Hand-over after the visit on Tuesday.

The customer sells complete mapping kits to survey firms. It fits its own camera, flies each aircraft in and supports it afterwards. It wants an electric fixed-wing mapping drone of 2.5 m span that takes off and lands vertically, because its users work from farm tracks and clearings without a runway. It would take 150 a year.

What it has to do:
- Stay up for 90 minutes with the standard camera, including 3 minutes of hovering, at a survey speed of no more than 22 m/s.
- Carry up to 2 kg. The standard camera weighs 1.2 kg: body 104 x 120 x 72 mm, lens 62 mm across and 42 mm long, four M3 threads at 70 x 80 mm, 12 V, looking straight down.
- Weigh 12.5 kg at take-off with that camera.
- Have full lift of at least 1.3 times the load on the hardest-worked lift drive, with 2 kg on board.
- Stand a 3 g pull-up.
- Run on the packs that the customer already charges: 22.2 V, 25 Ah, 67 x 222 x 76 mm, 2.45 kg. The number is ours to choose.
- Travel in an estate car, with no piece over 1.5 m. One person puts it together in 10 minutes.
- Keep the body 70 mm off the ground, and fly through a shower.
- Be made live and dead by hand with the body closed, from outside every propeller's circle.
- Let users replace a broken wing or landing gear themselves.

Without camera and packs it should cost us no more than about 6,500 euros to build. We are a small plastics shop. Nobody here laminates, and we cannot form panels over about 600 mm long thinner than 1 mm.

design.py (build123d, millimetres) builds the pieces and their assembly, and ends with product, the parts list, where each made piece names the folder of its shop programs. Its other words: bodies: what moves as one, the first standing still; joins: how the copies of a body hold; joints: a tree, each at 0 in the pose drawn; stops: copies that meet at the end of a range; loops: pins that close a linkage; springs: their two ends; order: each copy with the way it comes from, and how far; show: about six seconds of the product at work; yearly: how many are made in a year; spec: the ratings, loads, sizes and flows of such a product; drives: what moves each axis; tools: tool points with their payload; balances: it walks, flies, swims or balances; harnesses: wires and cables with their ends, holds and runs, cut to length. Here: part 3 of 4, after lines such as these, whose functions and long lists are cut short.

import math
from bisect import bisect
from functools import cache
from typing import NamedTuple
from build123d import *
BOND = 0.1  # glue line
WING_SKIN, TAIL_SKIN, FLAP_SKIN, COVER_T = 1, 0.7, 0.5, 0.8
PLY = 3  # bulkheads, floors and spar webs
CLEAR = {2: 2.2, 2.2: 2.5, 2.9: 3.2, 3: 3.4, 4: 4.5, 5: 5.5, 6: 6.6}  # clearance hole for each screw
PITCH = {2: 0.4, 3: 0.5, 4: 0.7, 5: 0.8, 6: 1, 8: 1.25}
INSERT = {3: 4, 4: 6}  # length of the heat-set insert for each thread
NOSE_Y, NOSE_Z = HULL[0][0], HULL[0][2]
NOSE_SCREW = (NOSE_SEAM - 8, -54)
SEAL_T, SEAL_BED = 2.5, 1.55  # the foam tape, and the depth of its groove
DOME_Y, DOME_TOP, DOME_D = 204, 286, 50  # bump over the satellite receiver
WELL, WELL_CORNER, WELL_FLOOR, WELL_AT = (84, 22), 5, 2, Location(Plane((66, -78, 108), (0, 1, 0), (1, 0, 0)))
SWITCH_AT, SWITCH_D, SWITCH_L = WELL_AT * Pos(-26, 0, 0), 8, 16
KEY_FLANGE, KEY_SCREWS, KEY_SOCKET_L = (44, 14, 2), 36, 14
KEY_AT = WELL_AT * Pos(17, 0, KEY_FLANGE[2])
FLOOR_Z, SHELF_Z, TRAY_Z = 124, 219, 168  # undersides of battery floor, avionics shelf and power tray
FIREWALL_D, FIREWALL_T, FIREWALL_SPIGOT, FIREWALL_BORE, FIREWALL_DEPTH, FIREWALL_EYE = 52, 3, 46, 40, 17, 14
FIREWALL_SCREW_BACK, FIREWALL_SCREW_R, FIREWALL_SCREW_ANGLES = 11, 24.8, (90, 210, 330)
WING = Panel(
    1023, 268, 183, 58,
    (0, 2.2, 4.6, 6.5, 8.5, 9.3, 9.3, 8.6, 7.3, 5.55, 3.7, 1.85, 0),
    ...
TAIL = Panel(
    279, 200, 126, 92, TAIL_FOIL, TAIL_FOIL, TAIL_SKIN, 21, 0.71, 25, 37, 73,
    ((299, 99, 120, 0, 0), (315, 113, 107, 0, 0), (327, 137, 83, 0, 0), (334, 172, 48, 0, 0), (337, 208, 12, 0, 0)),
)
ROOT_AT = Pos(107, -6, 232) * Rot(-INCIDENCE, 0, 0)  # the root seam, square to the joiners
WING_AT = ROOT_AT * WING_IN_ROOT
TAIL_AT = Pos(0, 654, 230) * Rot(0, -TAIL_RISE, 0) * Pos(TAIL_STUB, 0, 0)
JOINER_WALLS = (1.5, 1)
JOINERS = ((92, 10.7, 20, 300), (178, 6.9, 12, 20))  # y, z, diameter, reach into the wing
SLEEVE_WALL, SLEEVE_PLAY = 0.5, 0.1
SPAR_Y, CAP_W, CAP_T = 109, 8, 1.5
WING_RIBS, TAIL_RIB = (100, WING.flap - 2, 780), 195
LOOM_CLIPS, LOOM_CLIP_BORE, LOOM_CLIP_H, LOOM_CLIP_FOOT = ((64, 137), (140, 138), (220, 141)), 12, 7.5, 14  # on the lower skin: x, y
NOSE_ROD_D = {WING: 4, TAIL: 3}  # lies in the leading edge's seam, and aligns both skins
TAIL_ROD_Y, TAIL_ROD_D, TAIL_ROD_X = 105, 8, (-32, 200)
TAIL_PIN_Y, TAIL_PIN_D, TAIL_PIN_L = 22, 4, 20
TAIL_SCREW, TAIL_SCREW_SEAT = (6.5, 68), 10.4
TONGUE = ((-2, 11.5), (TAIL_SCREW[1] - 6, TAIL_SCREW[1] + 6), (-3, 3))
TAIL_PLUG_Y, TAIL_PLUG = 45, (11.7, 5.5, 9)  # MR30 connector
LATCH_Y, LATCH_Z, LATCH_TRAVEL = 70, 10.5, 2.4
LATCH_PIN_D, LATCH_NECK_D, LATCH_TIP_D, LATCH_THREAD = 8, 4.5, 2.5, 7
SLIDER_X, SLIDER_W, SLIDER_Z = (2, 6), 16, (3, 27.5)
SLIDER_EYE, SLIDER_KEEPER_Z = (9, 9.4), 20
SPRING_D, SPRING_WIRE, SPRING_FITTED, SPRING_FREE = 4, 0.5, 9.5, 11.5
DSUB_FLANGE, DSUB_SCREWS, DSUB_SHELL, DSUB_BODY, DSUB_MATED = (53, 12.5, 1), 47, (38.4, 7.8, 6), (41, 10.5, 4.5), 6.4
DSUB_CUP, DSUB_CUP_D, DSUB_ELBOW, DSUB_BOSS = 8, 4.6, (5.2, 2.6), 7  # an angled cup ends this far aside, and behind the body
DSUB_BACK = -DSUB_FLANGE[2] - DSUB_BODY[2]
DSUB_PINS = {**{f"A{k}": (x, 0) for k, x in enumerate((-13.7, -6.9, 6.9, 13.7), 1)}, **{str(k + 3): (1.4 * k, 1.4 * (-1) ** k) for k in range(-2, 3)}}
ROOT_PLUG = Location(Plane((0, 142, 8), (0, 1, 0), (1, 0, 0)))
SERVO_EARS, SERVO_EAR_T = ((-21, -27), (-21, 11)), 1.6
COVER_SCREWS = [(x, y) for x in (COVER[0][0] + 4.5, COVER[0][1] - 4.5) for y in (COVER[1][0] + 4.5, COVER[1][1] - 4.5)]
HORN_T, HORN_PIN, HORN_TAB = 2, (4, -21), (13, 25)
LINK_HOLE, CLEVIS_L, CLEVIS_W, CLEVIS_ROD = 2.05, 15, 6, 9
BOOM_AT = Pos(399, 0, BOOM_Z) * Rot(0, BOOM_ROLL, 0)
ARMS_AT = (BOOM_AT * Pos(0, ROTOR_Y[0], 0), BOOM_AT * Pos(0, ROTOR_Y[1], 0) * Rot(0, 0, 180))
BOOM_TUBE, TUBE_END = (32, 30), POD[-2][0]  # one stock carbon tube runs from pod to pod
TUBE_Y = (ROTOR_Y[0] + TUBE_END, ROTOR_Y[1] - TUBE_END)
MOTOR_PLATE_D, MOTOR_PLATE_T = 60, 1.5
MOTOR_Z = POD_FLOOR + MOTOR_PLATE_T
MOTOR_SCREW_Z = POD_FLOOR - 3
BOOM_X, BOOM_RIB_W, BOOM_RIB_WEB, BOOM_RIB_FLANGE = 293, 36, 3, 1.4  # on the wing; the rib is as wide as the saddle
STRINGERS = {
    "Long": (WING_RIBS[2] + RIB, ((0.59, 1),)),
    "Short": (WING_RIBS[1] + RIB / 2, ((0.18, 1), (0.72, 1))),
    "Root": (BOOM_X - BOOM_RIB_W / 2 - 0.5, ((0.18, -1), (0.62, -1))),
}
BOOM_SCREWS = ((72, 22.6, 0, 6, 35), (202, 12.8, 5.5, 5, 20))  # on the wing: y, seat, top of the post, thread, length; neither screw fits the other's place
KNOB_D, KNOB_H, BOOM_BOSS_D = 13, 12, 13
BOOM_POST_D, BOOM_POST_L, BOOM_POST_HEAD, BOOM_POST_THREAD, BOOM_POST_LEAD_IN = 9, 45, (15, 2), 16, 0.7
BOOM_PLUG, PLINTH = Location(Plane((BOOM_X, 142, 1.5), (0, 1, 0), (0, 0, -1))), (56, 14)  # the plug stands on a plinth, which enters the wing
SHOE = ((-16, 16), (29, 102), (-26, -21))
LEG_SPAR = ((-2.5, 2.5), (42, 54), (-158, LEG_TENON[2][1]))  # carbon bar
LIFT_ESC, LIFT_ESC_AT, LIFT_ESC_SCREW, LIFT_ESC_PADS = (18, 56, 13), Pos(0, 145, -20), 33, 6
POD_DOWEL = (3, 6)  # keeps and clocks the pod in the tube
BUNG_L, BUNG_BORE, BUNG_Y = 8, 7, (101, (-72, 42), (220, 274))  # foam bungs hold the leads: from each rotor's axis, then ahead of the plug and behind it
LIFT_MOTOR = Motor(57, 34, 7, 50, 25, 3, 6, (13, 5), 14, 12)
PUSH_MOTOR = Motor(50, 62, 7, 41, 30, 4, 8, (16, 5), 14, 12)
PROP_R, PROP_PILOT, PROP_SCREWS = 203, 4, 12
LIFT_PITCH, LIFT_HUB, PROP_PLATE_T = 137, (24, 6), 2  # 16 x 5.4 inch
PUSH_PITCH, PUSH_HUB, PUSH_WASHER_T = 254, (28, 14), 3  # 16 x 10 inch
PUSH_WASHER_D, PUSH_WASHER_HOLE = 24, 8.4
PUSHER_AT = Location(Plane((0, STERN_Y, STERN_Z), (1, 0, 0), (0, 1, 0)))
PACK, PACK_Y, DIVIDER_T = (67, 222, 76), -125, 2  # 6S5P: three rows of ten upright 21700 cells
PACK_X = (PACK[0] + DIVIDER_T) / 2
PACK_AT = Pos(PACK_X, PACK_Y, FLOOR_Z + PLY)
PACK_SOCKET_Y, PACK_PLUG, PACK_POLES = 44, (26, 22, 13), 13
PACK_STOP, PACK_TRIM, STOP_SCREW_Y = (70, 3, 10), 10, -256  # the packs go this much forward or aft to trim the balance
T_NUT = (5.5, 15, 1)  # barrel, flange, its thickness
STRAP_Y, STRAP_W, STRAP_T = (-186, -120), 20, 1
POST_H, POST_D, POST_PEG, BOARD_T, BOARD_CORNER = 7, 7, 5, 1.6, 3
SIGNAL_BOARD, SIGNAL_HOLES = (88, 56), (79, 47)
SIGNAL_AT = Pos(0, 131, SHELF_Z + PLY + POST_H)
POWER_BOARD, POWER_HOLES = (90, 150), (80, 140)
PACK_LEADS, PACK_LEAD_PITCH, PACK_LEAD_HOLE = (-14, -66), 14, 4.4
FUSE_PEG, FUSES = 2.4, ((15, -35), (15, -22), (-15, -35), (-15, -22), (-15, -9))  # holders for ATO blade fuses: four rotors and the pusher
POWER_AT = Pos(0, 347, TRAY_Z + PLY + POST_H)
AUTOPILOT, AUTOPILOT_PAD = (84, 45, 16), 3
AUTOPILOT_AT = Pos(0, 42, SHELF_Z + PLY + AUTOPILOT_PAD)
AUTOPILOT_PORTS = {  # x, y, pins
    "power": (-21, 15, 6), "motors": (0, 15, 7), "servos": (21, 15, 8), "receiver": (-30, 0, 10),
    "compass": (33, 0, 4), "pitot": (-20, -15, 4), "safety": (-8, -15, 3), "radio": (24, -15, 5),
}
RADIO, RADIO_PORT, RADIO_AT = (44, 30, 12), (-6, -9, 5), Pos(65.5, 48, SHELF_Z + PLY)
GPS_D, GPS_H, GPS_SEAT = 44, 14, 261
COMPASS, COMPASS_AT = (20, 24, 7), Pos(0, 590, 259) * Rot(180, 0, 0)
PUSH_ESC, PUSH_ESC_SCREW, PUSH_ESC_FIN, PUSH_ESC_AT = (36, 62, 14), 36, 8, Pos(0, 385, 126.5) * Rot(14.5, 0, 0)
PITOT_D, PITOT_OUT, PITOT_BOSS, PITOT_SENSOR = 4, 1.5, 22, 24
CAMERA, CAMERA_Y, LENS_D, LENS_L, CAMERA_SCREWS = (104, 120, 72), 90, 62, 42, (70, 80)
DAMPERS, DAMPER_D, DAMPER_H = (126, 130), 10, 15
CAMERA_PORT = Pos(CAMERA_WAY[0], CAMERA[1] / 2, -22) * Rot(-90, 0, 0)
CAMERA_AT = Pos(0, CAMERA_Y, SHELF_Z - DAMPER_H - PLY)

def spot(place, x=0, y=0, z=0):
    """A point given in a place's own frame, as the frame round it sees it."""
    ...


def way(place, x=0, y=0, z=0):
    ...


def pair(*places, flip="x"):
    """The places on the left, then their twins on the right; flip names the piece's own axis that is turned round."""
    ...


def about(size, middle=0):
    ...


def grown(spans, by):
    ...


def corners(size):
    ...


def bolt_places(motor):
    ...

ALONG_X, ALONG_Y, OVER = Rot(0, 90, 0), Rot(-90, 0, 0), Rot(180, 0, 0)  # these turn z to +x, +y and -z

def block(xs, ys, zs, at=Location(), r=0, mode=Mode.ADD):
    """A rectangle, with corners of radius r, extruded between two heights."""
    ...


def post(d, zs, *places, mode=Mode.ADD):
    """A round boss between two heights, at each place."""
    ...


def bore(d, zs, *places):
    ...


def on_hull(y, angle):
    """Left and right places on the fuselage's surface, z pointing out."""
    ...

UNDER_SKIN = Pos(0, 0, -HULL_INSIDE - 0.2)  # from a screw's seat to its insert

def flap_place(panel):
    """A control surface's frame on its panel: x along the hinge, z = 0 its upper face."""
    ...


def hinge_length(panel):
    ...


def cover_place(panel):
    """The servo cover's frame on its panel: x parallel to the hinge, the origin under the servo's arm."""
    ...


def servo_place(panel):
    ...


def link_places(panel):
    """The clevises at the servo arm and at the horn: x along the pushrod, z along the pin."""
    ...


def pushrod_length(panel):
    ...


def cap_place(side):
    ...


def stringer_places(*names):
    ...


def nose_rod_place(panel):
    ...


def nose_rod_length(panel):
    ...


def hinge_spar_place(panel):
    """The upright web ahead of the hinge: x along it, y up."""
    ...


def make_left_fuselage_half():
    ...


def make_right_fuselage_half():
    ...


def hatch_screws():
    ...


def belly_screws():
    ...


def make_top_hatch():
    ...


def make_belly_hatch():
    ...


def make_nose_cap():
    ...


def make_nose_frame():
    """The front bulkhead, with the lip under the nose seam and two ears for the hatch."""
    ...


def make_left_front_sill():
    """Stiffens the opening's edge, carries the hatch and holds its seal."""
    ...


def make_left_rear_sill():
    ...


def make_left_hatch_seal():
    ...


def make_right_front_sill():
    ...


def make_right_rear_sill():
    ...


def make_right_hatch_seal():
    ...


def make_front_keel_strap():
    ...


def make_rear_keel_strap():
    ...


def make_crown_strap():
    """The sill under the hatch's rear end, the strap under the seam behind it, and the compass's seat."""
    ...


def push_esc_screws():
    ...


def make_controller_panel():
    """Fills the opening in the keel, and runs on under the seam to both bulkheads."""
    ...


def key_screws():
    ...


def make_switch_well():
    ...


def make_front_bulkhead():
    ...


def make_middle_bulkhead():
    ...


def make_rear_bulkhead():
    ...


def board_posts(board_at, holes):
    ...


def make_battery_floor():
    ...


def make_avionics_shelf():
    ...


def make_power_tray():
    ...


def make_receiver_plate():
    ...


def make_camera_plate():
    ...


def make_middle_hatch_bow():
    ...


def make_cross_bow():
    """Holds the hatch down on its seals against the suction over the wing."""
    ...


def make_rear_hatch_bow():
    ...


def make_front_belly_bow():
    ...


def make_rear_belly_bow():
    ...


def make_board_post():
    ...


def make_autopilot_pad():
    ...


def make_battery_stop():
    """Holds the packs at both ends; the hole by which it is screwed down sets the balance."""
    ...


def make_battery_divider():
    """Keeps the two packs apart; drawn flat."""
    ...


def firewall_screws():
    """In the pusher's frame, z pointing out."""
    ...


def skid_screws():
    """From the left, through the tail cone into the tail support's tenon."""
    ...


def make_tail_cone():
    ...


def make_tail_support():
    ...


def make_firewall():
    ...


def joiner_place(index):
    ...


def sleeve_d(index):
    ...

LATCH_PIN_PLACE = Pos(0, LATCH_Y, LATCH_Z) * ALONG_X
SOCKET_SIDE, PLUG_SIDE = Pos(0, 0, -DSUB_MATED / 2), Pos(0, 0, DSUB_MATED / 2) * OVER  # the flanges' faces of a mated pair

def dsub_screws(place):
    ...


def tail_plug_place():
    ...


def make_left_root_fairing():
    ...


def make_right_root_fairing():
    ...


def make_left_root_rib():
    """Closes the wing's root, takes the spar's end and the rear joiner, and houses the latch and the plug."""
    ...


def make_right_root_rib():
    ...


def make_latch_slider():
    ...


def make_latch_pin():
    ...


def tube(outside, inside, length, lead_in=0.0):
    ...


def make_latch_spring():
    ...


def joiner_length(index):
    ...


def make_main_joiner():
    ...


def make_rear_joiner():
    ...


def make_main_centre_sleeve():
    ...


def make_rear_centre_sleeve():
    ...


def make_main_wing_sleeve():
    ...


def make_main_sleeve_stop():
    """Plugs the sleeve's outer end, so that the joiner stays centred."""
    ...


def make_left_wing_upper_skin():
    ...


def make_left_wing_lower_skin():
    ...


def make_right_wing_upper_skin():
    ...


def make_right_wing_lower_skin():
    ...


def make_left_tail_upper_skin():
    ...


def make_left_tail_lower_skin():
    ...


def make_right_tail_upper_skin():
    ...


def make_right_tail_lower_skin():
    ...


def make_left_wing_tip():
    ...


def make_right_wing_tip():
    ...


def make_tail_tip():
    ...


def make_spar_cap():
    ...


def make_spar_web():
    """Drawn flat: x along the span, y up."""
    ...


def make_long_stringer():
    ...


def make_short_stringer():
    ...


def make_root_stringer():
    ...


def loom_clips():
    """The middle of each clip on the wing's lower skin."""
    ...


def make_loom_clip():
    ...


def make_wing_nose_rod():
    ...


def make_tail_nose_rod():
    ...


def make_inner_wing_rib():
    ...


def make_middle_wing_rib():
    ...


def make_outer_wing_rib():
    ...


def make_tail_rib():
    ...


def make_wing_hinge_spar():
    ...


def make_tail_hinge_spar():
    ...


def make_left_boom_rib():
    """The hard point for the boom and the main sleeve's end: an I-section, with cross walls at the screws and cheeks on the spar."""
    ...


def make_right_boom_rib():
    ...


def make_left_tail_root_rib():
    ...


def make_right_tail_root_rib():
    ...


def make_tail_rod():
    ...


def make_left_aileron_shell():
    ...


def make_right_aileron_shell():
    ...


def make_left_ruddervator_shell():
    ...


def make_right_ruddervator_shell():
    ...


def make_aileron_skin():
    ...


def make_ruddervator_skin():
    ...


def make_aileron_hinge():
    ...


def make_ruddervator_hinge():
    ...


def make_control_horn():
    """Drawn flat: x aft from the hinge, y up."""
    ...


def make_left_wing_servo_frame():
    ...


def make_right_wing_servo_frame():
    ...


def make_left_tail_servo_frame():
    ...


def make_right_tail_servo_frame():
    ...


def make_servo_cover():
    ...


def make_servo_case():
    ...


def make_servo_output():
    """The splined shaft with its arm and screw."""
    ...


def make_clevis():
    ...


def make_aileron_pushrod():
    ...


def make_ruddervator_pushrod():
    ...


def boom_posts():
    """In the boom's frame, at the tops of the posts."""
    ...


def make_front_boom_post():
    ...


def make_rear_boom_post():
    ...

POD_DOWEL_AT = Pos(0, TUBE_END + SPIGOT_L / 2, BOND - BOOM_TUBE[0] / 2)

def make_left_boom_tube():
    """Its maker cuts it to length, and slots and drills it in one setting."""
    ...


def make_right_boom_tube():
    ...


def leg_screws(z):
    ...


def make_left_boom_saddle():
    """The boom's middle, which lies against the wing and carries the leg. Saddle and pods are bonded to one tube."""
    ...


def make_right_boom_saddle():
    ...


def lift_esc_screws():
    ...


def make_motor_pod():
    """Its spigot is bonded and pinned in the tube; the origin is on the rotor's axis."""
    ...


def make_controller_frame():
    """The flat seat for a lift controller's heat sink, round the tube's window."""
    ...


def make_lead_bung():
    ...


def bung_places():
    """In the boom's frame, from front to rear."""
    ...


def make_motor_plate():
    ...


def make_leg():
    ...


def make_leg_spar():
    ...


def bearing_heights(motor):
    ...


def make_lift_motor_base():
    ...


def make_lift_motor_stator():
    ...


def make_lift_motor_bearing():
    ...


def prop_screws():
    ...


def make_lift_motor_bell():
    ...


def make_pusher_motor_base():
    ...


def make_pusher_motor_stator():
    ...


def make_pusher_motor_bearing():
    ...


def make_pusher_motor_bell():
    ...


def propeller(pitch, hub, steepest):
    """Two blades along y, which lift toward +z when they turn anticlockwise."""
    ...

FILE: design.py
@cache
def make_anticlockwise_propeller():
    with BuildPart() as prop:
        add(propeller(LIFT_PITCH, LIFT_HUB, 20))
        bore(PROP_PILOT + 0.1, (0, LIFT_HUB[1]))
        bore(3.2, (0, LIFT_HUB[1]), *prop_screws())
    return prop.part


def make_clockwise_propeller():
    return mirror(make_anticlockwise_propeller(), Plane.YZ)


def make_propeller_plate():
    with BuildPart() as plate:
        with BuildSketch():
            Circle(LIFT_HUB[0] / 2 - 0.5)
            with Locations(*prop_screws()):
                Circle(CLEAR[3] / 2, mode=Mode.SUBTRACT)
        extrude(amount=PROP_PLATE_T)
    return plate.part


def make_pusher_propeller():
    """Pushes toward -z when it turns anticlockwise, the way that draws its nut tight."""
    with BuildPart() as prop:
        add(propeller(PUSH_PITCH, PUSH_HUB, 34).mirror(Plane.XY.offset(PUSH_HUB[1] / 2)))
        bore(8.1, (0, PUSH_HUB[1]))
    return prop.part


def make_pusher_washer():
    return tube(PUSH_WASHER_D, PUSH_WASHER_HOLE, PUSH_WASHER_T)


def make_lift_controller():
    """Its finned base closes the window in the boom."""
    width, length, height = LIFT_ESC
    with BuildPart() as controller:
        block(about(width), about(length), (0, height), r=1)
        block(about(width + 3), about(2 * LIFT_ESC_SCREW + 8), (-2, 0), r=4)
        with Locations((0, 0, -3)), GridLocations(4, 0, 5, 1):
            Box(1.2, length, 2)
        bore(CLEAR[2.2], (-2, 0), *(Pos(0, y, 0) for y in about(2 * LIFT_ESC_SCREW)))
    return controller.part


def make_pusher_controller():
    """Its finned base closes the window in the keel."""
    width, length, height = PUSH_ESC
    with BuildPart() as controller:
        block(about(width), about(length), (0, height), r=2)
        block(about(width + 4), about(2 * PUSH_ESC_SCREW + 8), (-2, 0), r=4)
        with Locations((0, 0, -2 - PUSH_ESC_FIN / 2)), GridLocations(4.5, 0, 8, 1):
            Box(1.2, length, PUSH_ESC_FIN)
        bore(CLEAR[2.9], (-2, 0), *(Pos(0, y, 0) for y in about(2 * PUSH_ESC_SCREW)))
    return controller.part


# ================================================================ bought equipment


def case(size, corner):
    with BuildPart() as box:
        block(about(size[0]), about(size[1]), (0, size[2]), r=corner)
        chamfer(box.edges().group_by(Axis.Z)[-1], 1)
    return box.part


def make_battery():
    with BuildPart() as pack:
        add(case(PACK, 4))
        block(about(PACK_PLUG[0]), (PACK_SOCKET_Y - 14, PACK_SOCKET_Y), (PACK[2] - 1, PACK[2] + PACK_PLUG[2] + 1), r=1)
        bore(8, (-10, 0), *(battery_plug_place() * Pos(x, 0, 0) * ALONG_Y for x in about(PACK_POLES)))
    return pack.part


def battery_plug_place():
    return Pos(0, PACK_SOCKET_Y, PACK[2] + 1 + PACK_PLUG[2] / 2)


def make_battery_plug():
    with BuildPart() as plug:
        block(about(PACK_PLUG[0]), (0, PACK_PLUG[1]), about(PACK_PLUG[2]))
        chamfer(plug.edges().filter_by(Axis.Y).group_by(Axis.X)[0], 3)  # keyed on the minus side
        post(8, (-9, 0), *(Pos(x, 0, 0) * ALONG_Y for x in about(PACK_POLES)))
    return plug.part


def make_arming_socket():
    with BuildPart() as socket:
        block(about(KEY_FLANGE[0]), about(KEY_FLANGE[1]), (-KEY_FLANGE[2], 0), r=3)
        block(about(PACK_PLUG[0]), about(PACK_PLUG[2]), (-KEY_SOCKET_L, 0), r=1)
        bore(8, (-10, 0), *(Pos(x, 0, 0) for x in about(PACK_POLES)))
        bore(CLEAR[2.9], (-KEY_FLANGE[2], 0), *(Pos(x, 0, 0) for x in about(KEY_SCREWS)))
    return socket.part


def make_arming_key():
    """A plug whose poles are bridged under its grip."""
    with BuildPart() as key:
        add(make_battery_plug())
        block(about(PACK_PLUG[0] + 4), (PACK_PLUG[1], PACK_PLUG[1] + 3), about(PACK_PLUG[2]), r=1)
    return key.part


def make_safety_switch():
    with BuildPart() as switch:
        post(SWITCH_D + 4, (0, 3))
        post(SWITCH_D - 1, (3, 6))
        fillet(switch.edges().sort_by(Axis.Z)[-1], 1)
        post(SWITCH_D, (-SWITCH_L, 0))
    return switch.part


def make_compass():
    return case(COMPASS, 2)


def make_battery_strap():
    """A closed strap round both packs and the floor under them."""
    width, height = 2 * PACK_X + PACK[0], PACK[2]
    with BuildPart() as band:
        with BuildSketch(Plane.XZ):
            with Locations((0, (height - PLY) / 2)):
                RectangleRounded(width + 2 * STRAP_T, height + PLY + 2 * STRAP_T, STRAP_T)
                Rectangle(width, height + PLY, mode=Mode.SUBTRACT)
        extrude(amount=STRAP_W / 2, both=True)
    return band.part


def port(place, pins):
    """The mouth of a JST GH socket."""
    block(about(1.25 * pins + 1.6), about(4.5), (-3.2, 0), at=place, mode=Mode.SUBTRACT)


def make_autopilot():
    with BuildPart() as autopilot:
        add(case(AUTOPILOT, 4))
        for x, y, pins in AUTOPILOT_PORTS.values():
            port(Pos(x, y, AUTOPILOT[2]), pins)
    return autopilot.part


def make_radio():
    with BuildPart() as radio:
        add(case(RADIO, 2))
        post(7, (RADIO[2], RADIO[2] + 26), Pos(-17, 9, 0))  # stub aerial under the hatch
        fillet(radio.edges().sort_by(Axis.Z)[-1], 2)
        port(Pos(*RADIO_PORT[:2], RADIO[2]), RADIO_PORT[2])
    return radio.part


def make_satellite_receiver():
    with BuildPart() as puck:
        post(GPS_D, (0, GPS_H))
        fillet(puck.edges().sort_by(Axis.Z)[-1], 4)
    return puck.part


def make_pitot_probe():
    """The tube with its sensor, which takes static pressure from the vented fuselage; z points aft from the nose."""
    with BuildPart() as probe:
        post(PITOT_D, (-PITOT_OUT, PITOT_BOSS))
        fillet(probe.edges().sort_by(Axis.Z)[0], 1)
        post(16, (PITOT_BOSS, PITOT_BOSS + PITOT_SENSOR))
        port(Pos(0, 0, PITOT_BOSS + PITOT_SENSOR), 4)
        bore(1.5, (-PITOT_OUT, PITOT_BOSS))
    return probe.part


def make_camera():
    width, length, height = CAMERA
    with BuildPart() as camera:
        block(about(width), about(length), (-height, 0), r=8)
        chamfer(camera.edges().group_by(Axis.Z)[0], 3)
        post(LENS_D, (-height - LENS_L, -height))
        post(LENS_D + 4, (-height - 24, -height - 10))
        bore(LENS_D - 10, (-height - LENS_L, -height - LENS_L + 3))
        bore(3, (-7, 0), *(Pos(x, y, 0) for x, y in corners(CAMERA_SCREWS)))
        port(CAMERA_PORT, 4)
    return camera.part


def make_camera_damper():
    with BuildPart() as damper:
        post(DAMPER_D, (0, DAMPER_H))
        bore(3, (0, 6))
        bore(3, (DAMPER_H - 6, DAMPER_H))
    return damper.part


def dsub(hollow, angled=False):
    """The flange's face lies on z = 0, the shell above it and the solder cups below; angled cups open toward -y."""
    shell = (about(DSUB_SHELL[0]), about(DSUB_SHELL[1]))
    aside, behind = DSUB_ELBOW
    with BuildPart() as connector:
        block(about(DSUB_FLANGE[0]), about(DSUB_FLANGE[1]), (-DSUB_FLANGE[2], 0), r=1)
        block(about(DSUB_BODY[0]), about(DSUB_BODY[1]), (DSUB_BACK, 0), r=2)
        block(*grown(shell, 0.5 * hollow), (0, DSUB_SHELL[2]), r=2.5)
        if hollow:
            block(*grown(shell, 0.1), (0, DSUB_SHELL[2]), r=2.5, mode=Mode.SUBTRACT)
        for pin, (x, y) in DSUB_PINS.items():
            d = DSUB_CUP_D if pin[0] == "A" else 1.3
            if angled:
                post(0.7 * d, (DSUB_BACK - behind, DSUB_BACK), Pos(x, y, 0))
                post(d, (-aside, y + d / 2), Pos(x, 0, DSUB_BACK - behind) * ALONG_Y)
            else:
                post(d, (DSUB_BACK - DSUB_CUP, DSUB_BACK), Pos(x, y, 0))
        bore(CLEAR[2.9], (-2, 1), *dsub_screws(Location()))
    return connector.part


def make_boom_socket():
    return dsub(False, angled=True)


def make_root_socket():
    return dsub(False)


def make_panel_plug():
    return dsub(True)


def tail_connector(male):
    contacts = [Pos(3.5 * k, 0, 0) for k in (-1, 0, 1)]
    with BuildPart() as connector:
        block(about(TAIL_PLUG[0]), about(TAIL_PLUG[1]), (-TAIL_PLUG[2], 0), r=0.5)
        if male:
            post(2, (0, 5), *contacts)
        else:
            bore(2, (-6, 0), *contacts)
    return connector.part


def make_tail_socket():
    return tail_connector(False)


def make_tail_plug():
    return tail_connector(True)


# ================================================================ standard parts

HEADS = {  # diameter, height, key
    ("ISO4762", 2): (3.8, 2, 1.5),
    ("ISO4762", 3): (5.5, 3, 2.5),
    ("ISO4762", 4): (7, 4, 3),
    ("ISO7380", 3): (5.7, 1.65, 2),
    ("ISO7380", 4): (7.6, 2.2, 2.5),
    ("TAPPING", 2.2): (4.2, 1.8, 1.4),
    ("TAPPING", 2.9): (5.5, 2.3, 1.8),
}


@cache
def screw(standard, d, length):
    head, height, key = HEADS[standard, d]
    with BuildPart() as bolt:
        post(head, (0, height))
        fillet(bolt.edges().sort_by(Axis.Z)[-1], height * (0.1 if standard == "ISO4762" else 0.65))
        post(d, (-length, 0))
        with BuildSketch(Plane.XY.offset(height)):
            RegularPolygon(key / 2, 6, major_radius=False)
        extrude(amount=-0.55 * height, mode=Mode.SUBTRACT)
    return bolt.part


@cache
def insert(thread):
    with BuildPart() as bush:
        post(thread + 1, (-INSERT[thread], 0))
        bore(thread, (-INSERT[thread], 0))
    return bush.part


def threaded_rod(d, length):
    with BuildPart() as rod:
        post(d, (-length, 0))
    return rod.part


def knurled_screw(d, length):
    with BuildPart() as knob:
        post(KNOB_D, (4, KNOB_H))
        chamfer(knob.edges().filter_by(GeomType.CIRCLE), 0.7)
        with PolarLocations(KNOB_D / 2, 18):
            Cylinder(0.45, 3 * KNOB_H, mode=Mode.SUBTRACT)
        post(11, (0, 4))
        post(d, (-length, 0))
    return knob.part


def make_switch_nut():
    with BuildPart() as nut:
        with BuildSketch():
            RegularPolygon(6.5, 6, major_radius=False)
            Circle(SWITCH_D / 2, mode=Mode.SUBTRACT)
        extrude(amount=4)
    return nut.part


def make_stop_nut():
    barrel, flange, thick = T_NUT
    with BuildPart() as nut:
        post(flange, (-thick, 0))
        post(barrel, (0, PLY - 0.2))
        bore(4, (-thick, PLY))
    return nut.part


def make_pusher_nut():
    with BuildPart() as nut:
        with BuildSketch():
            RegularPolygon(6.5, 6, major_radius=False)
        extrude(amount=6.8)
        post(12, (6.8, 9.2))
        bore(8, (0, 9.2))
    return nut.part

# ================================================================ circuit boards


def bare_board(size, holes):
    with BuildPart() as board:
        block(about(size[0]), about(size[1]), (0, BOARD_T), r=BOARD_CORNER)
        bore(3.2, (0, BOARD_T), *board_posts(Location(), holes))
    return board.part


def make_power_board():
    with BuildPart() as board:
        add(bare_board(POWER_BOARD, POWER_HOLES))
        with Locations(PACK_LEADS), GridLocations(PACK_LEAD_PITCH, 0, 2, 1):
            Hole(PACK_LEAD_HOLE / 2)
        with Locations(*FUSES):
            Hole(FUSE_PEG / 2)
    return board.part


def make_signal_board():
    return bare_board(SIGNAL_BOARD, SIGNAL_HOLES)


# ================================================================ assembly

PANELS = ((WING, WING_AT), (TAIL, TAIL_AT))
UPRIGHT = Location(Plane.YZ)  # stands a flat piece across the span
MOTORS_AT = pair(*(arm * Pos(0, 0, MOTOR_Z) for arm in ARMS_AT))  # front left, rear left, front right, rear right
PROPS_AT = [motor * Pos(0, 0, LIFT_MOTOR.height) for motor in MOTORS_AT]
JOINS_AT = pair(ROOT_AT * ROOT_PLUG, WING_AT * BOOM_PLUG)  # left root, left boom, right root, right boom
POSTS_AT = [*board_posts(POWER_AT, POWER_HOLES), *board_posts(SIGNAL_AT, SIGNAL_HOLES)]
SKIN_SCREWS_AT = [*hatch_screws(), *belly_screws(), *on_hull(*NOSE_SCREW)]


def on_panels(place, flip="x"):
    """A place in the left wing, the left tail, the right wing and the right tail."""
    return pair(*(at * place(panel) for panel, at in PANELS), flip=flip)


def copies(piece, places, *within):
    return [place * inner * piece for place in places for inner in within or [Location()]]


if __name__ == "__main__":
    ailerons, ruddervators = (at * flap_place(panel) for panel, at in PANELS)
    rod_start = Pos(CLEVIS_ROD, 0, 0) * Rot(0, -90, 0)
    assembly = Compound(children=[
        Location() * make_left_fuselage_half(),  # Left fuselage half-1
        Location() * make_right_fuselage_half(),  # Right fuselage half-1
        Location() * make_top_hatch(),  # Top hatch-1
        Location() * make_belly_hatch(),  # Belly hatch-1
        Location() * make_nose_cap(),  # Nose cap-1
        Location() * make_nose_frame(),  # Nose frame-1
        Location() * make_front_bulkhead(),  # Front bulkhead-1
        Location() * make_middle_bulkhead(),  # Middle bulkhead-1
        Location() * make_rear_bulkhead(),  # Rear bulkhead-1
        Pos(0, 0, FLOOR_Z) * make_battery_floor(),  # Battery floor-1
        Pos(0, 0, SHELF_Z) * make_avionics_shelf(),  # Avionics shelf-1
        Pos(0, 0, TRAY_Z) * make_power_tray(),  # Power tray-1
        Pos(0, DOME_Y, GPS_SEAT) * make_receiver_plate(),  # Receiver plate-1
        Location() * make_middle_hatch_bow(),  # Middle hatch bow-1
        Location() * make_cross_bow(),  # Cross bow-1
        Location() * make_rear_hatch_bow(),  # Rear hatch bow-1
        Location() * make_front_belly_bow(),  # Front belly bow-1
        Location() * make_rear_belly_bow(),  # Rear belly bow-1
        Location() * make_left_front_sill(),  # Left front sill-1
        Location() * make_left_rear_sill(),  # Left rear sill-1
        Location() * make_left_hatch_seal(),  # Left hatch seal-1
        Location() * make_right_front_sill(),  # Right front sill-1
        Location() * make_right_rear_sill(),  # Right rear sill-1
        Location() * make_right_hatch_seal(),  # Right hatch seal-1
        Location() * make_front_keel_strap(),  # Front keel strap-1
        Location() * make_rear_keel_strap(),  # Rear keel strap-1
        Location() * make_crown_strap(),  # Crown strap-1
        Location() * make_controller_panel(),  # Controller panel-1
        Location() * make_switch_well(),  # Switch well-1
        *copies(insert(3), SKIN_SCREWS_AT, UNDER_SKIN),  # Hatch insert
        *copies(screw("ISO7380", 3, 6), SKIN_SCREWS_AT),  # Hatch screw
        Location() * make_tail_cone(),  # Tail cone-1
        Location() * make_tail_support(),  # Tail support-1
        *copies(screw("TAPPING", 2.9, 9.5), skid_screws()),  # Tail support screw
        ROOT_AT * make_left_root_fairing(),  # Left root fairing-1
        pair(ROOT_AT)[1] * make_right_root_fairing(),  # Right root fairing-1
        ROOT_AT * joiner_place(0) * OVER * make_main_centre_sleeve(),  # Main centre sleeve-1
        ROOT_AT * joiner_place(1) * OVER * make_rear_centre_sleeve(),  # Rear centre sleeve-1
        ROOT_AT * joiner_place(0) * Pos(0, 0, JOINERS[0][3] - 0.2) * OVER * make_main_joiner(),  # Main joiner-1
        ROOT_AT * joiner_place(1) * Pos(0, 0, JOINERS[1][3] - 0.2) * OVER * make_rear_joiner(),  # Rear joiner-1
        *copies(insert(4), pair(ROOT_AT * LATCH_PIN_PLACE)),  # Latch insert
        *copies(make_latch_pin(), pair(ROOT_AT * LATCH_PIN_PLACE)),  # Latch pin
        *copies(make_root_socket(), JOINS_AT[::2], SOCKET_SIDE),  # Root socket
        *copies(make_boom_socket(), JOINS_AT[1::2], SOCKET_SIDE),  # Boom socket
        *copies(make_panel_plug(), JOINS_AT, PLUG_SIDE),  # Panel plug
        *copies(screw("TAPPING", 2.9, 6.5), JOINS_AT, *dsub_screws(SOCKET_SIDE)),  # Socket screw
        *copies(screw("TAPPING", 2.9, 6.5), JOINS_AT, *dsub_screws(PLUG_SIDE)),  # Plug screw

        WING_AT * make_left_wing_upper_skin(),  # Left wing upper skin-1
        WING_AT * make_left_wing_lower_skin(),  # Left wing lower skin-1
        WING_AT * make_left_wing_tip(),  # Left wing tip-1
        WING_AT * make_left_boom_rib(),  # Left boom rib-1
        ROOT_AT * make_left_root_rib(),  # Left root rib-1
        pair(WING_AT)[1] * make_right_wing_upper_skin(),  # Right wing upper skin-1
        pair(WING_AT)[1] * make_right_wing_lower_skin(),  # Right wing lower skin-1
        pair(WING_AT)[1] * make_right_wing_tip(),  # Right wing tip-1
        pair(WING_AT)[1] * make_right_boom_rib(),  # Right boom rib-1
        pair(ROOT_AT)[1] * make_right_root_rib(),  # Right root rib-1
        *copies(make_spar_web(), pair(WING_AT * Pos(0, SPAR_Y, 0) * Rot(90, 0, 0), flip="z")),  # Spar web
        *copies(make_spar_cap(), pair(WING_AT * cap_place(-1), WING_AT * cap_place(1))),  # Spar cap
        *copies(make_inner_wing_rib(), pair(WING_AT * Pos(WING_RIBS[0], 0, 0))),  # Inner wing rib
        *copies(make_middle_wing_rib(), pair(WING_AT * Pos(WING_RIBS[1], 0, 0))),  # Middle wing rib
        *copies(make_outer_wing_rib(), pair(WING_AT * Pos(WING_RIBS[2], 0, 0))),  # Outer wing rib
        *copies(make_wing_hinge_spar(), pair(WING_AT * hinge_spar_place(WING), flip="z")),  # Wing hinge spar
        *copies(make_long_stringer(), pair(*(WING_AT * p for p in stringer_places("Long")), flip="z")),  # Long stringer
        *copies(make_short_stringer(), pair(*(WING_AT * p for p in stringer_places("Short")), flip="z")),  # Short stringer
        *copies(make_root_stringer(), pair(*(WING_AT * p for p in stringer_places("Root")), flip="z")),  # Root stringer
        *copies(make_loom_clip(), pair(*(WING_AT * p for p in loom_clips()))),  # Loom clip
        *copies(make_wing_nose_rod(), pair(WING_AT * nose_rod_place(WING))),  # Wing nose rod
        *copies(make_main_wing_sleeve(), pair(ROOT_AT * joiner_place(0))),  # Main wing sleeve
        *copies(make_main_sleeve_stop(), pair(ROOT_AT * joiner_place(0) * Pos(0, 0, JOINERS[0][3]))),  # Main sleeve stop
        *copies(make_latch_slider(), pair(ROOT_AT * Pos(SLIDER_X[0], LATCH_Y, 0) * UPRIGHT)),  # Latch slider
        *copies(make_latch_spring(), pair(ROOT_AT * Pos(sum(SLIDER_X) / 2, LATCH_Y, SLIDER_Z[0] - SPRING_FITTED))),  # Latch spring
        *copies(tube(2, 0, 10, 0.2), pair(ROOT_AT * Pos(0.5, LATCH_Y, SLIDER_KEEPER_Z) * ALONG_X)),  # Keeper pin

        TAIL_AT * make_left_tail_upper_skin(),  # Left tail upper skin-1
        TAIL_AT * make_left_tail_lower_skin(),  # Left tail lower skin-1
        TAIL_AT * make_left_tail_root_rib(),  # Left tail root rib-1
        pair(TAIL_AT)[1] * make_right_tail_upper_skin(),  # Right tail upper skin-1
        pair(TAIL_AT)[1] * make_right_tail_lower_skin(),  # Right tail lower skin-1
        pair(TAIL_AT)[1] * make_right_tail_root_rib(),  # Right tail root rib-1
        *copies(make_tail_tip(), pair(TAIL_AT, flip="z")),  # Tail tip
        *copies(make_tail_rib(), pair(TAIL_AT * Pos(TAIL_RIB, 0, 0))),  # Tail rib
        *copies(make_tail_hinge_spar(), pair(TAIL_AT * hinge_spar_place(TAIL), flip="z")),  # Tail hinge spar
        *copies(make_tail_nose_rod(), pair(TAIL_AT * nose_rod_place(TAIL))),  # Tail nose rod
        *copies(make_tail_rod(), pair(TAIL_AT * Pos(TAIL_ROD_X[0], TAIL_ROD_Y, 0) * ALONG_X)),  # Tail rod
        *copies(tube(TAIL_PIN_D, 0, TAIL_PIN_L, 0.4), pair(TAIL_AT * Pos(-TAIL_PIN_L / 2, TAIL_PIN_Y, 0) * ALONG_X)),  # Tail pin
        *copies(insert(3), pair(TAIL_AT * Pos(*TAIL_SCREW, TONGUE[2][1]))),  # Tail insert
        *copies(screw("ISO4762", 3, 12), pair(TAIL_AT * Pos(*TAIL_SCREW, TAIL_SCREW_SEAT))),  # Tail screw
        *copies(make_tail_socket(), pair(TAIL_AT * tail_plug_place())),  # Tail socket
        *copies(make_tail_plug(), pair(TAIL_AT * tail_plug_place() * OVER)),  # Tail plug

        ailerons * make_left_aileron_shell(),  # Left aileron shell-1
        pair(ailerons)[1] * make_right_aileron_shell(),  # Right aileron shell-1
        ruddervators * make_left_ruddervator_shell(),  # Left ruddervator shell-1
        pair(ruddervators)[1] * make_right_ruddervator_shell(),  # Right ruddervator shell-1
        *copies(make_aileron_skin(), pair(ailerons * Pos(0, 0, -FLAP_SKIN / 2), flip="z")),  # Aileron skin
        *copies(make_ruddervator_skin(), pair(ruddervators * Pos(0, 0, -FLAP_SKIN / 2), flip="z")),  # Ruddervator skin
        *copies(make_aileron_hinge(), pair(ailerons * Pos(hinge_length(WING) / 2, 0, BOND / 2))),  # Aileron hinge
        *copies(make_ruddervator_hinge(), pair(ruddervators * Pos(hinge_length(TAIL) / 2, 0, BOND / 2))),  # Ruddervator hinge
        *copies(make_control_horn(), on_panels(lambda p: flap_place(p) * Pos(p.horn, 0, 0) * UPRIGHT, "z")),  # Control horn
        on_panels(cover_place)[0] * make_left_wing_servo_frame(),  # Left wing servo frame-1
        on_panels(cover_place)[1] * make_left_tail_servo_frame(),  # Left tail servo frame-1
        on_panels(cover_place)[2] * make_right_wing_servo_frame(),  # Right wing servo frame-1
        on_panels(cover_place)[3] * make_right_tail_servo_frame(),  # Right tail servo frame-1
        *copies(make_servo_case(), on_panels(servo_place, "z")),  # Servo case
        *copies(make_servo_output(), on_panels(servo_place, "y")),  # Servo output
        *copies(make_servo_cover(), on_panels(lambda p: cover_place(p) * Pos(0, 0, COVER_T / 2), "z")),  # Servo cover
        *copies(screw("TAPPING", 2.2, 6.5), pair(*(at * servo_place(p) * Pos(*ear, -SERVO_EAR_T / 2) * OVER for p, at in PANELS for ear in SERVO_EARS))),  # Servo screw
        *copies(screw("TAPPING", 2.2, 6.5), pair(*(at * cover_place(p) * Pos(*hole, 0) * OVER for p, at in PANELS for hole in COVER_SCREWS))),  # Cover screw
        *copies(make_clevis(), pair(*(at * end for p, at in PANELS for end in link_places(p)), flip="y")),  # Clevis
        *copies(screw("ISO4762", 2, 6), pair(*(at * end * Pos(0, 0, CLEVIS_W / 2) for p, at in PANELS for end in link_places(p)))),  # Clevis screw
        *copies(make_aileron_pushrod(), pair(WING_AT * link_places(WING)[0] * rod_start)),  # Aileron pushrod
        *copies(make_ruddervator_pushrod(), pair(TAIL_AT * link_places(TAIL)[0] * rod_start)),  # Ruddervator pushrod

        BOOM_AT * make_left_boom_saddle(),  # Left boom saddle-1
        pair(BOOM_AT)[1] * make_right_boom_saddle(),  # Right boom saddle-1
        BOOM_AT * make_left_boom_tube(),  # Left boom tube-1
        pair(BOOM_AT)[1] * make_right_boom_tube(),  # Right boom tube-1
        *copies(make_motor_pod(), pair(*ARMS_AT)),  # Motor pod
        *copies(tube(POD_DOWEL[0], 0, POD_DOWEL[1], 0.3), pair(*ARMS_AT), POD_DOWEL_AT),  # Pod dowel
        *copies(make_controller_frame(), pair(*ARMS_AT)),  # Controller frame
        *copies(make_lead_bung(), pair(BOOM_AT), *(place * ALONG_Y * Pos(0, 0, -BUNG_L / 2) for place in bung_places())),  # Lead bung
        *copies(make_front_boom_post(), pair(BOOM_AT * boom_posts()[0])),  # Front boom post
        *copies(make_rear_boom_post(), pair(BOOM_AT * boom_posts()[1])),  # Rear boom post
        *copies(knurled_screw(*BOOM_SCREWS[0][3:]), pair(WING_AT * Pos(BOOM_X, *BOOM_SCREWS[0][:2]))),  # Front boom screw
        *copies(knurled_screw(*BOOM_SCREWS[1][3:]), pair(WING_AT * Pos(BOOM_X, *BOOM_SCREWS[1][:2]))),  # Rear boom screw
        *copies(make_leg(), pair(BOOM_AT)),  # Leg
        *copies(make_leg_spar(), pair(BOOM_AT)),  # Leg spar
        *copies(insert(4), pair(BOOM_AT), *leg_screws(SHOE[2][1])),  # Leg insert
        *copies(screw("ISO7380", 4, 10), pair(BOOM_AT), *leg_screws(SHOE[2][0])),  # Leg screw
        *copies(make_lift_controller(), pair(*ARMS_AT), LIFT_ESC_AT),  # Lift controller
        *copies(screw("TAPPING", 2.2, 6.5), pair(*ARMS_AT), *lift_esc_screws()),  # Controller screw
        *copies(make_motor_plate(), MOTORS_AT, Pos(0, 0, -MOTOR_PLATE_T)),  # Motor plate
        *copies(make_lift_motor_base(), MOTORS_AT),  # Lift motor base
        *copies(make_lift_motor_stator(), MOTORS_AT),  # Lift motor stator
        *copies(make_lift_motor_bearing(), MOTORS_AT, *(Pos(0, 0, z) for z in bearing_heights(LIFT_MOTOR))),  # Lift motor bearing
        *copies(make_lift_motor_bell(), MOTORS_AT),  # Lift motor bell
        *copies(screw("ISO4762", 3, 10), pair(*ARMS_AT), *(Pos(0, 0, MOTOR_SCREW_Z) * p * OVER for p in bolt_places(LIFT_MOTOR))),  # Lift motor screw
        *copies(make_clockwise_propeller(), PROPS_AT[::3]),  # Clockwise propeller
        *copies(make_anticlockwise_propeller(), PROPS_AT[1:3]),  # Anticlockwise propeller
        *copies(make_propeller_plate(), PROPS_AT, Pos(0, 0, LIFT_HUB[1])),  # Propeller plate
        *copies(screw("ISO7380", 3, 12), PROPS_AT, *(Pos(0, 0, LIFT_HUB[1] + PROP_PLATE_T) * p for p in prop_screws())),  # Propeller screw

        PUSHER_AT * make_firewall(),  # Firewall-1
        *copies(screw("ISO7380", 3, 5), [PUSHER_AT], *firewall_screws()),  # Firewall screw
        PUSHER_AT * make_pusher_motor_base(),  # Pusher motor base-1
        PUSHER_AT * make_pusher_motor_stator(),  # Pusher motor stator-1
        *copies(make_pusher_motor_bearing(), [PUSHER_AT], *(Pos(0, 0, z) for z in bearing_heights(PUSH_MOTOR))),  # Pusher motor bearing
        PUSHER_AT * make_pusher_motor_bell(),  # Pusher motor bell-1
        *copies(screw("ISO4762", 4, 8), [PUSHER_AT], *(Pos(0, 0, -FIREWALL_T) * p * OVER for p in bolt_places(PUSH_MOTOR))),  # Pusher motor screw
        PUSHER_AT * Pos(0, 0, PUSH_MOTOR.height) * make_pusher_propeller(),  # Pusher propeller-1
        PUSHER_AT * Pos(0, 0, PUSH_MOTOR.height + PUSH_HUB[1]) * make_pusher_washer(),  # Pusher washer-1
        PUSHER_AT * Pos(0, 0, PUSH_MOTOR.height + PUSH_HUB[1] + PUSH_WASHER_T) * make_pusher_nut(),  # Pusher nut-1
        PUSH_ESC_AT * make_pusher_controller(),  # Pusher controller-1
        *copies(screw("TAPPING", 2.9, 9.5), push_esc_screws()),  # Heat sink screw

        POWER_AT * make_power_board(),  # Power board-1
        SIGNAL_AT * make_signal_board(),  # Signal board-1
        *copies(make_board_post(), POSTS_AT),  # Board post
        *copies(screw("TAPPING", 2.9, 9.5), POSTS_AT, Pos(0, 0, BOARD_T)),  # Board screw
        AUTOPILOT_AT * make_autopilot_pad(),  # Autopilot pad-1
        AUTOPILOT_AT * make_autopilot(),  # Autopilot-1
        RADIO_AT * make_radio(),  # Radio-1
        Pos(0, DOME_Y, GPS_SEAT + PLY) * make_satellite_receiver(),  # Satellite receiver-1
        Pos(0, NOSE_Y, NOSE_Z) * ALONG_Y * make_pitot_probe(),  # Pitot probe-1
        Pos(0, PACK_Y, FLOOR_Z + PLY) * UPRIGHT * make_battery_divider(),  # Battery divider-1
        Pos(0, PACK_Y, FLOOR_Z + PLY) * make_battery_stop(),  # Battery stop-1
        Pos(0, STOP_SCREW_Y, FLOOR_Z) * make_stop_nut(),  # Stop nut-1
        Pos(0, STOP_SCREW_Y, FLOOR_Z + PLY + PACK_STOP[1]) * screw("ISO7380", 4, 8),  # Stop screw-1
        COMPASS_AT * make_compass(),  # Compass-1
        SWITCH_AT * make_safety_switch(),  # Safety switch-1
        SWITCH_AT * Pos(0, 0, -WELL_FLOOR) * OVER * make_switch_nut(),  # Switch nut-1
        KEY_AT * make_arming_socket(),  # Arming socket-1
        KEY_AT * Rot(90, 0, 0) * make_arming_key(),  # Arming key-1
        *copies(screw("TAPPING", 2.9, 9.5), key_screws()),  # Arming socket screw
        *copies(make_battery(), pair(PACK_AT)),  # Battery
        *copies(make_battery_plug(), pair(PACK_AT), battery_plug_place()),  # Battery plug
        *copies(make_battery_strap(), [Pos(0, y, FLOOR_Z + PLY) for y in STRAP_Y]),  # Battery strap
        CAMERA_AT * make_camera_plate(),  # Camera plate-1
        CAMERA_AT * make_camera(),  # Camera-1
        *copies(screw("ISO7380", 3, 8), [CAMERA_AT * Pos(x, y, PLY) for x, y in corners(CAMERA_SCREWS)]),  # Camera screw
        *copies(make_camera_damper(), [CAMERA_AT * Pos(x, y, PLY) for x, y in corners(DAMPERS)]),  # Camera damper
        *copies(screw("ISO7380", 3, 8), [CAMERA_AT * Pos(0, 0, DAMPER_H + 2 * PLY), CAMERA_AT * OVER], *(Pos(x, y, 0) for x, y in corners(DAMPERS))),  # Damper screw
    ])


# ================================================================ pieces

WHITE, BLACK, STEEL = "white paint", "black plastic", "stainless steel"
SIDES = ("Left", "Right")


def both(*names):
    return [f"{side} {name}" for name in names for side in SIDES]


def made(material, finish, *names, **more):
    return {name: {"folder": name.lower().replace(" ", "_"), "material": material, "finish": finish, **more} for name in names}


def bought(name, material, finish, grams, **more):
    return {"bought": name, "material": material, "finish": finish, "grams": grams, **more}


def standard(size, *names, **more):
    return {name: {"bought": size, **more} for name in names}


def thread(d, place, z0, z1, male=False, pitch=None):
    return {"male": male, "d": d, "pitch": pitch or PITCH[d], "from": spot(place, z=z0), "to": spot(place, z=z1)}


def carbon_tube(outside, inside, length, worked="", finish=BLACK):
    grams = round(math.pi / 4 * (outside**2 - inside**2) * length * 0.00155)
    return bought(f"roll-wrapped carbon tube {outside:g} x {inside:g}, {length:.0f} long{worked}", "carbon fibre", finish, grams)


LIFT_UNIT = "brushless outrunner motor 5015, 260 KV, for 12S, 52 V 40 A"
PUSH_UNIT = "brushless outrunner motor 4130, 230 KV, for 12S, 52 V 60 A, M8 adapter"
SERVO_UNIT = "slim wing servo 30 x 10 x 37, metal gears, 7.4 V, 0.59 N m"

PIECES = {
    **made("ABS", WHITE, "Top hatch", "Belly hatch", "Aileron skin", "Ruddervator skin", "Servo cover"),
    **made("ABS", WHITE, *both("fuselage half", "wing upper skin", "wing lower skin", "tail upper skin", "tail lower skin", "aileron shell", "ruddervator shell")),
    **made("PA12", WHITE, "Nose cap", "Tail cone", "Tail support", "Tail tip", "Leg", "Motor pod", "Controller frame", *both("root fairing", "wing tip", "boom saddle")),
    **made("PA12", "white plastic", "Front keel strap", "Rear keel strap", "Crown strap", "Battery stop", *both("front sill", "rear sill")),
    **made("PA12", WHITE, "Controller panel", "Switch well"),
    **made("PA12", "white plastic", "Nose frame", "Middle hatch bow", "Cross bow", "Rear hatch bow", "Front belly bow", "Rear belly bow", "Board post"),
    **made("PA12", "white plastic", *both("root rib", "boom rib", "tail root rib", "wing servo frame", "tail servo frame")),
    **made("plywood", "plywood", "Front bulkhead", "Middle bulkhead", "Rear bulkhead", "Battery floor", "Avionics shelf", "Power tray", "Receiver plate", "Camera plate"),
    **made("plywood", "plywood", "Spar web", "Inner wing rib", "Middle wing rib", "Outer wing rib", "Tail rib", "Wing hinge spar", "Tail hinge spar", "Main sleeve stop"),
    **made("plywood", "plywood", *(f"{name} stringer" for name in STRINGERS)),
    **made("phenolic laminate", BLACK, "Control horn"),
    **made("fabric", "white fabric", "Aileron hinge", "Ruddervator hinge"),  # aramid cloth
    **made("foam", "black foam", "Autopilot pad", "Battery divider", "Lead bung"),
    **made("aluminium 6061-T6", WHITE, "Firewall", threads=[thread(3, p, FIREWALL_SPIGOT / 2 - FIREWALL_SCREW_R, FIREWALL_BORE / 2 - FIREWALL_SCREW_R) for p in firewall_screws()]),
    **made("aluminium 6061-T6", WHITE, "Motor plate"),
    **made("aluminium 6061-T6", "aluminium", "Propeller plate", "Pusher washer"),
    **made("aluminium 7075-T6", "aluminium", "Front boom post", threads=[thread(BOOM_SCREWS[0][3], Location(), 0, -BOOM_POST_THREAD)]),
    **made("aluminium 7075-T6", "aluminium", "Rear boom post", threads=[thread(BOOM_SCREWS[1][3], Location(), 0, -BOOM_POST_THREAD)]),
    **made("aluminium 7075-T6", "black anodised", "Latch slider"),
    **made("stainless steel 303", STEEL, "Latch pin", threads=[thread(4, Location(), -1.5, -LATCH_THREAD, True)]),
    **made("stainless steel 304", STEEL, "Latch spring"),
    **made("FR4", "green", "Power board", "Signal board"),
    **{f"{name} joiner": carbon_tube(JOINERS[k][2], JOINERS[k][2] - 2 * JOINER_WALLS[k], joiner_length(k)) for k, name in enumerate(("Main", "Rear"))},
    **{f"{name} centre sleeve": carbon_tube(sleeve_d(k), JOINERS[k][2] + SLEEVE_PLAY, 2 * ROOT_AT.position.X) for k, name in enumerate(("Main", "Rear"))},
    "Main wing sleeve": carbon_tube(sleeve_d(0), JOINERS[0][2] + SLEEVE_PLAY, JOINERS[0][3] + PLY),
    **{f"{name} nose rod": carbon_tube(NOSE_ROD_D[panel], NOSE_ROD_D[panel] - 1, nose_rod_length(panel)) for name, panel in (("Wing", WING), ("Tail", TAIL))},
    **{name: carbon_tube(*BOOM_TUBE, TUBE_Y[1] - TUBE_Y[0], f", painted, slotted for the {name.split()[0].lower()} side", WHITE) for name in both("boom tube")},
    "Leg spar": bought("pultruded carbon bar {:g} x {:g}, {:g} long".format(*(high - low for low, high in LEG_SPAR)), "carbon fibre", BLACK, 13),
    "Tail rod": carbon_tube(TAIL_ROD_D, TAIL_ROD_D - 2, TAIL_ROD_X[1] - TAIL_ROD_X[0]),
    "Spar cap": bought(f"pultruded carbon strip {CAP_W} x {CAP_T}", "carbon fibre", BLACK, 18),
    "Lift motor base": bought(LIFT_UNIT, "aluminium 7075", "black anodised", 34, threads=[thread(3, p, 0, LIFT_MOTOR.base) for p in bolt_places(LIFT_MOTOR)]),
    "Lift motor stator": bought(LIFT_UNIT, "copper on silicon steel", "copper", 92),
    "Lift motor bearing": bought(LIFT_UNIT, "bearing steel", "steel", 2.5),  # 686ZZ
    "Lift motor bell": bought(LIFT_UNIT, "aluminium and steel", "grey anodised", 69, threads=[thread(3, p, LIFT_MOTOR.height, LIFT_MOTOR.height - 4) for p in prop_screws()]),
    "Pusher motor base": bought(PUSH_UNIT, "aluminium 7075", "black anodised", 42, threads=[thread(4, p, 0, PUSH_MOTOR.base) for p in bolt_places(PUSH_MOTOR)]),
    "Pusher motor stator": bought(PUSH_UNIT, "copper on silicon steel", "copper", 205),
    "Pusher motor bearing": bought(PUSH_UNIT, "bearing steel", "steel", 4),  # 688ZZ
    "Pusher motor bell": bought(PUSH_UNIT, "aluminium and steel", "grey anodised", 145, threads=[thread(8, Location(), PUSH_MOTOR.height + 12, PUSH_MOTOR.height + 29, True)]),
    "Clockwise propeller": bought("carbon propeller 16 x 5.4, clockwise", "carbon fibre", "dark grey plastic", 28),
    "Anticlockwise propeller": bought("carbon propeller 16 x 5.4, anticlockwise", "carbon fibre", "dark grey plastic", 28),
    "Pusher propeller": bought("pusher propeller 16 x 10", "PA6-GF30", "dark grey plastic", 50),
    # Rain enters by the open pods and leaves by their drains; the controllers are potted, and the connectors' cups sealed with shrink tube
    "Lift controller": bought("brushless speed controller 6S to 14S, 60 V 60 A, potted IP67 on a heat sink, with leads", "aluminium", "aluminium", 48),
    "Pusher controller": bought("brushless speed controller 6S to 14S, 60 V 115 A, potted IP67 on a heat sink, with leads", "aluminium", "black anodised", 105),
    "Servo case": bought(SERVO_UNIT, "aluminium", "red anodised", 22),
    "Servo output": bought(SERVO_UNIT, "steel and nylon", BLACK, 2),
    "Clevis": bought("clevis M2 with screwed pin", "aluminium", "aluminium", 1, threads=[thread(2, ALONG_X, CLEVIS_L, 6.5), thread(2, Location(), -HORN_T / 2 - 0.15, -CLEVIS_W / 2)]),
    "Root socket": bought("D-sub 9W4 socket on floating bushes, solder cups, 300 V, 40 A and 5 A contacts", "steel, PBT and brass", "zinc steel", 15),
    "Boom socket": bought("D-sub 9W4 socket on floating bushes, angled solder cups, 300 V, 40 A and 5 A contacts", "steel, PBT and brass", "zinc steel", 15),
    "Panel plug": bought("D-sub 9W4 plug, solder cups, 300 V, 40 A and 5 A contacts", "steel, PBT and brass", "zinc steel", 14),
    "Tail socket": bought("MR30 socket, 3 poles, 15 A, with moulded-on leads", "nylon and brass", "yellow plastic", 1.2),
    "Tail plug": bought("MR30 plug, 3 poles, 15 A, with moulded-on leads", "nylon and brass", "yellow plastic", 1.2),
    "Battery": bought("lithium battery pack 6S5P 21700, 22.2 V 25 Ah, 200 A peak, for series use, with protection board, slow fuse 80 A, thermistor and QS8 socket", "lithium cells", "blue plastic", 2450),
    "Battery plug": bought("QS8-S anti-spark plug, 500 V 110 A, 300 A peak", "nylon and brass", BLACK, 20),
    "Arming socket": bought("QS8-S anti-spark panel socket, 500 V 110 A, 300 A peak", "nylon and brass", BLACK, 18),
    "Arming key": bought("QS8-S bridging plug, 500 V 110 A, 300 A peak", "nylon and brass", "red plastic", 22),
    "Safety switch": bought("lit push button M8 x 0.75, 3.3 V, IP67, with leads", "aluminium", "black anodised", 4, threads=[thread(SWITCH_D, Location(), 0, -SWITCH_L, True, 0.75)]),
    "Compass": bought("three-axis compass 5 V 0.1 W, CAN, with leads", "ABS", BLACK, 6),
    "Stop nut": bought("pronged T-nut M4 for 3 mm plywood", "steel", "zinc steel", 2, threads=[thread(4, Location(), PLY - 0.2, -T_NUT[2])]),
    "Autopilot": bought("autopilot 5 V 2.5 W with gyros, accelerometers and barometer, 14 outputs", "aluminium", "dark grey plastic", 75),
    "Radio": bought("control and telemetry radio 5 V 2 W with aerial", "aluminium", "black anodised", 40),
    "Satellite receiver": bought("GNSS receiver 5 V 0.5 W, with leads", "ABS", BLACK, 32),
    "Pitot probe": bought("pitot probe with airspeed sensor 5 V 0.2 W, CAN", "aluminium", "aluminium", 12),
    "Camera": bought("mapping camera 61 MP with 35 mm lens, 12 V 10 W", "aluminium and glass", "black anodised", 1200, threads=[thread(3, Pos(x, y, 0), 0, -7) for x, y in corners(CAMERA_SCREWS)]),
    "Camera damper": bought("rubber buffer 10 x 15, M3 inside at both ends", "rubber NR", "black rubber", 3, threads=[thread(3, Location(), 0, 6), thread(3, Location(), DAMPER_H, DAMPER_H - 6)]),
    **{name: bought(f"soft self-adhesive closed-cell EPDM foam tape 3 x {SEAL_T}", "foam", "black foam", 1) for name in both("hatch seal")},
    "Loom clip": bought(f"self-adhesive cable clip {LOOM_CLIP_BORE}", "PA6", "white plastic", 0.6),
    "Battery strap": bought("hook and loop strap 20 x 500", "fabric", "black fabric", 10),

    **{
        f"{name} boom screw": bought(f"thumb screw M{d} x {length} with knurled aluminium head {KNOB_D}", "stainless steel 303", "aluminium", round(4.5 + 0.006 * d * d * length), threads=[thread(d, Location(), 16 - length, -length, True)])
        for name, (*_, d, length) in zip(("Front", "Rear"), BOOM_SCREWS)
    },
    **standard(f"ROD M2x{pushrod_length(WING)}", "Aileron pushrod", finish=STEEL),
    **standard(f"ROD M2x{pushrod_length(TAIL)}", "Ruddervator pushrod", finish=STEEL),
    **standard("INSERT M3x4", "Hatch insert", "Tail insert"),
    **standard("INSERT M4x6", "Latch insert", "Leg insert"),
    **standard("ISO7380 M3x5", "Firewall screw", finish=STEEL),
    **standard("ISO7380 M3x6", "Hatch screw", finish=STEEL),
    **standard("ISO7380 M3x8", "Camera screw", "Damper screw", finish=STEEL),
    **standard("ISO7380 M3x12", "Propeller screw", finish=STEEL),
    **standard("ISO7380 M4x8", "Stop screw", finish=STEEL),
    **standard("ISO7380 M4x10", "Leg screw", finish=STEEL),
    **standard("ISO4762 M2x6", "Clevis screw", finish=STEEL),
    **standard("ISO4762 M3x10", "Lift motor screw", finish=STEEL),
    **standard("ISO4762 M3x12", "Tail screw", finish="blackened steel"),
    **standard("ISO4762 M4x8", "Pusher motor screw", finish=STEEL),
    **standard("ISO7040 M8", "Pusher nut"),
    **standard("ISO4035 M8x0.75", "Switch nut"),
    **standard("ISO2338 {}x{}".format(*POD_DOWEL), "Pod dowel"),
    **standard("ISO2338 2x10", "Keeper pin"),
    **standard(f"ISO2338 {TAIL_PIN_D}x{TAIL_PIN_L}", "Tail pin"),
    **standard("TAPPING 2.2x6.5", "Servo screw", "Cover screw", "Controller screw", finish=STEEL),
    **standard("TAPPING 2.9x6.5", "Socket screw", "Plug screw", finish=STEEL),
    **standard("TAPPING 2.9x9.5", "Board screw", "Heat sink screw", "Arming socket screw", "Tail support screw", finish=STEEL),
}


# ================================================================ order of assembly, with the joins that each step makes

UP, DOWN, LEFT, RIGHT, AHEAD, AFT = (Vector(v) for v in ((0, 0, 1), (0, 0, -1), (1, 0, 0), (-1, 0, 0), (0, -1, 0), (0, 1, 0)))
PACK_PIVOT, PACK_WAY = Vector(0, PACK_Y + PACK[1] / 2 + 4, FLOOR_Z + PLY + PACK_STOP[2]), way(Rot(-35, 0, 0), y=-1)  # the packs slide in tail first, under the middle bow
JOINS = []


def of(name, index=0, count=1):
    """The copies of a piece that belong to one side, rotor or panel."""
    return [f"{name}-{index * count + k + 1}" for k in range(count)]


def put(names, direction, travel=40, **joins):
    for kind, partners in joins.items():
        JOINS.extend([name, partner, kind] for name in names for partner in partners)
    return {"put": names, "from": direction, "travel": travel}


def group(name, steps, direction, travel):
    return [{"group": name, "steps": steps}, put([f"@{name}"], direction, travel)]


def strap_on(straps, floor, *held):
    JOINS.extend([name, partner, "glue" if partner == floor else "tie"] for name in straps for partner in (floor, *held))
    return {"put": straps, "in_place": "threaded"}


def locked(screws, direction, travel, *threaded):
    return put(screws, direction, travel, glue=threaded)


def skin_inserts(carrier, *indices):
    return [put(of("Hatch insert", k), way(SKIN_SCREWS_AT[k], z=1), 10, press=[carrier]) for k in indices]


def skin_screws(*indices):
    return [put(of("Hatch screw", k), way(SKIN_SCREWS_AT[k], z=1), 10) for k in indices]


def connector(kind, index):
    """The socket or plug at the left root, left boom, right root or right boom."""
    return of("Panel plug", index) if kind == "Plug" else of(f"{('Root', 'Boom')[index % 2]} socket", index // 2)


def connector_steps(kind, index):
    """Its loom is soldered on between these two steps, while it can still be drawn out of its seat."""
    out = way(JOINS_AT[index], z=1 if kind == "Socket" else -1)
    return [put(connector(kind, index), out, 25), put(of(f"{kind} screw", index, 2), out, 15)]
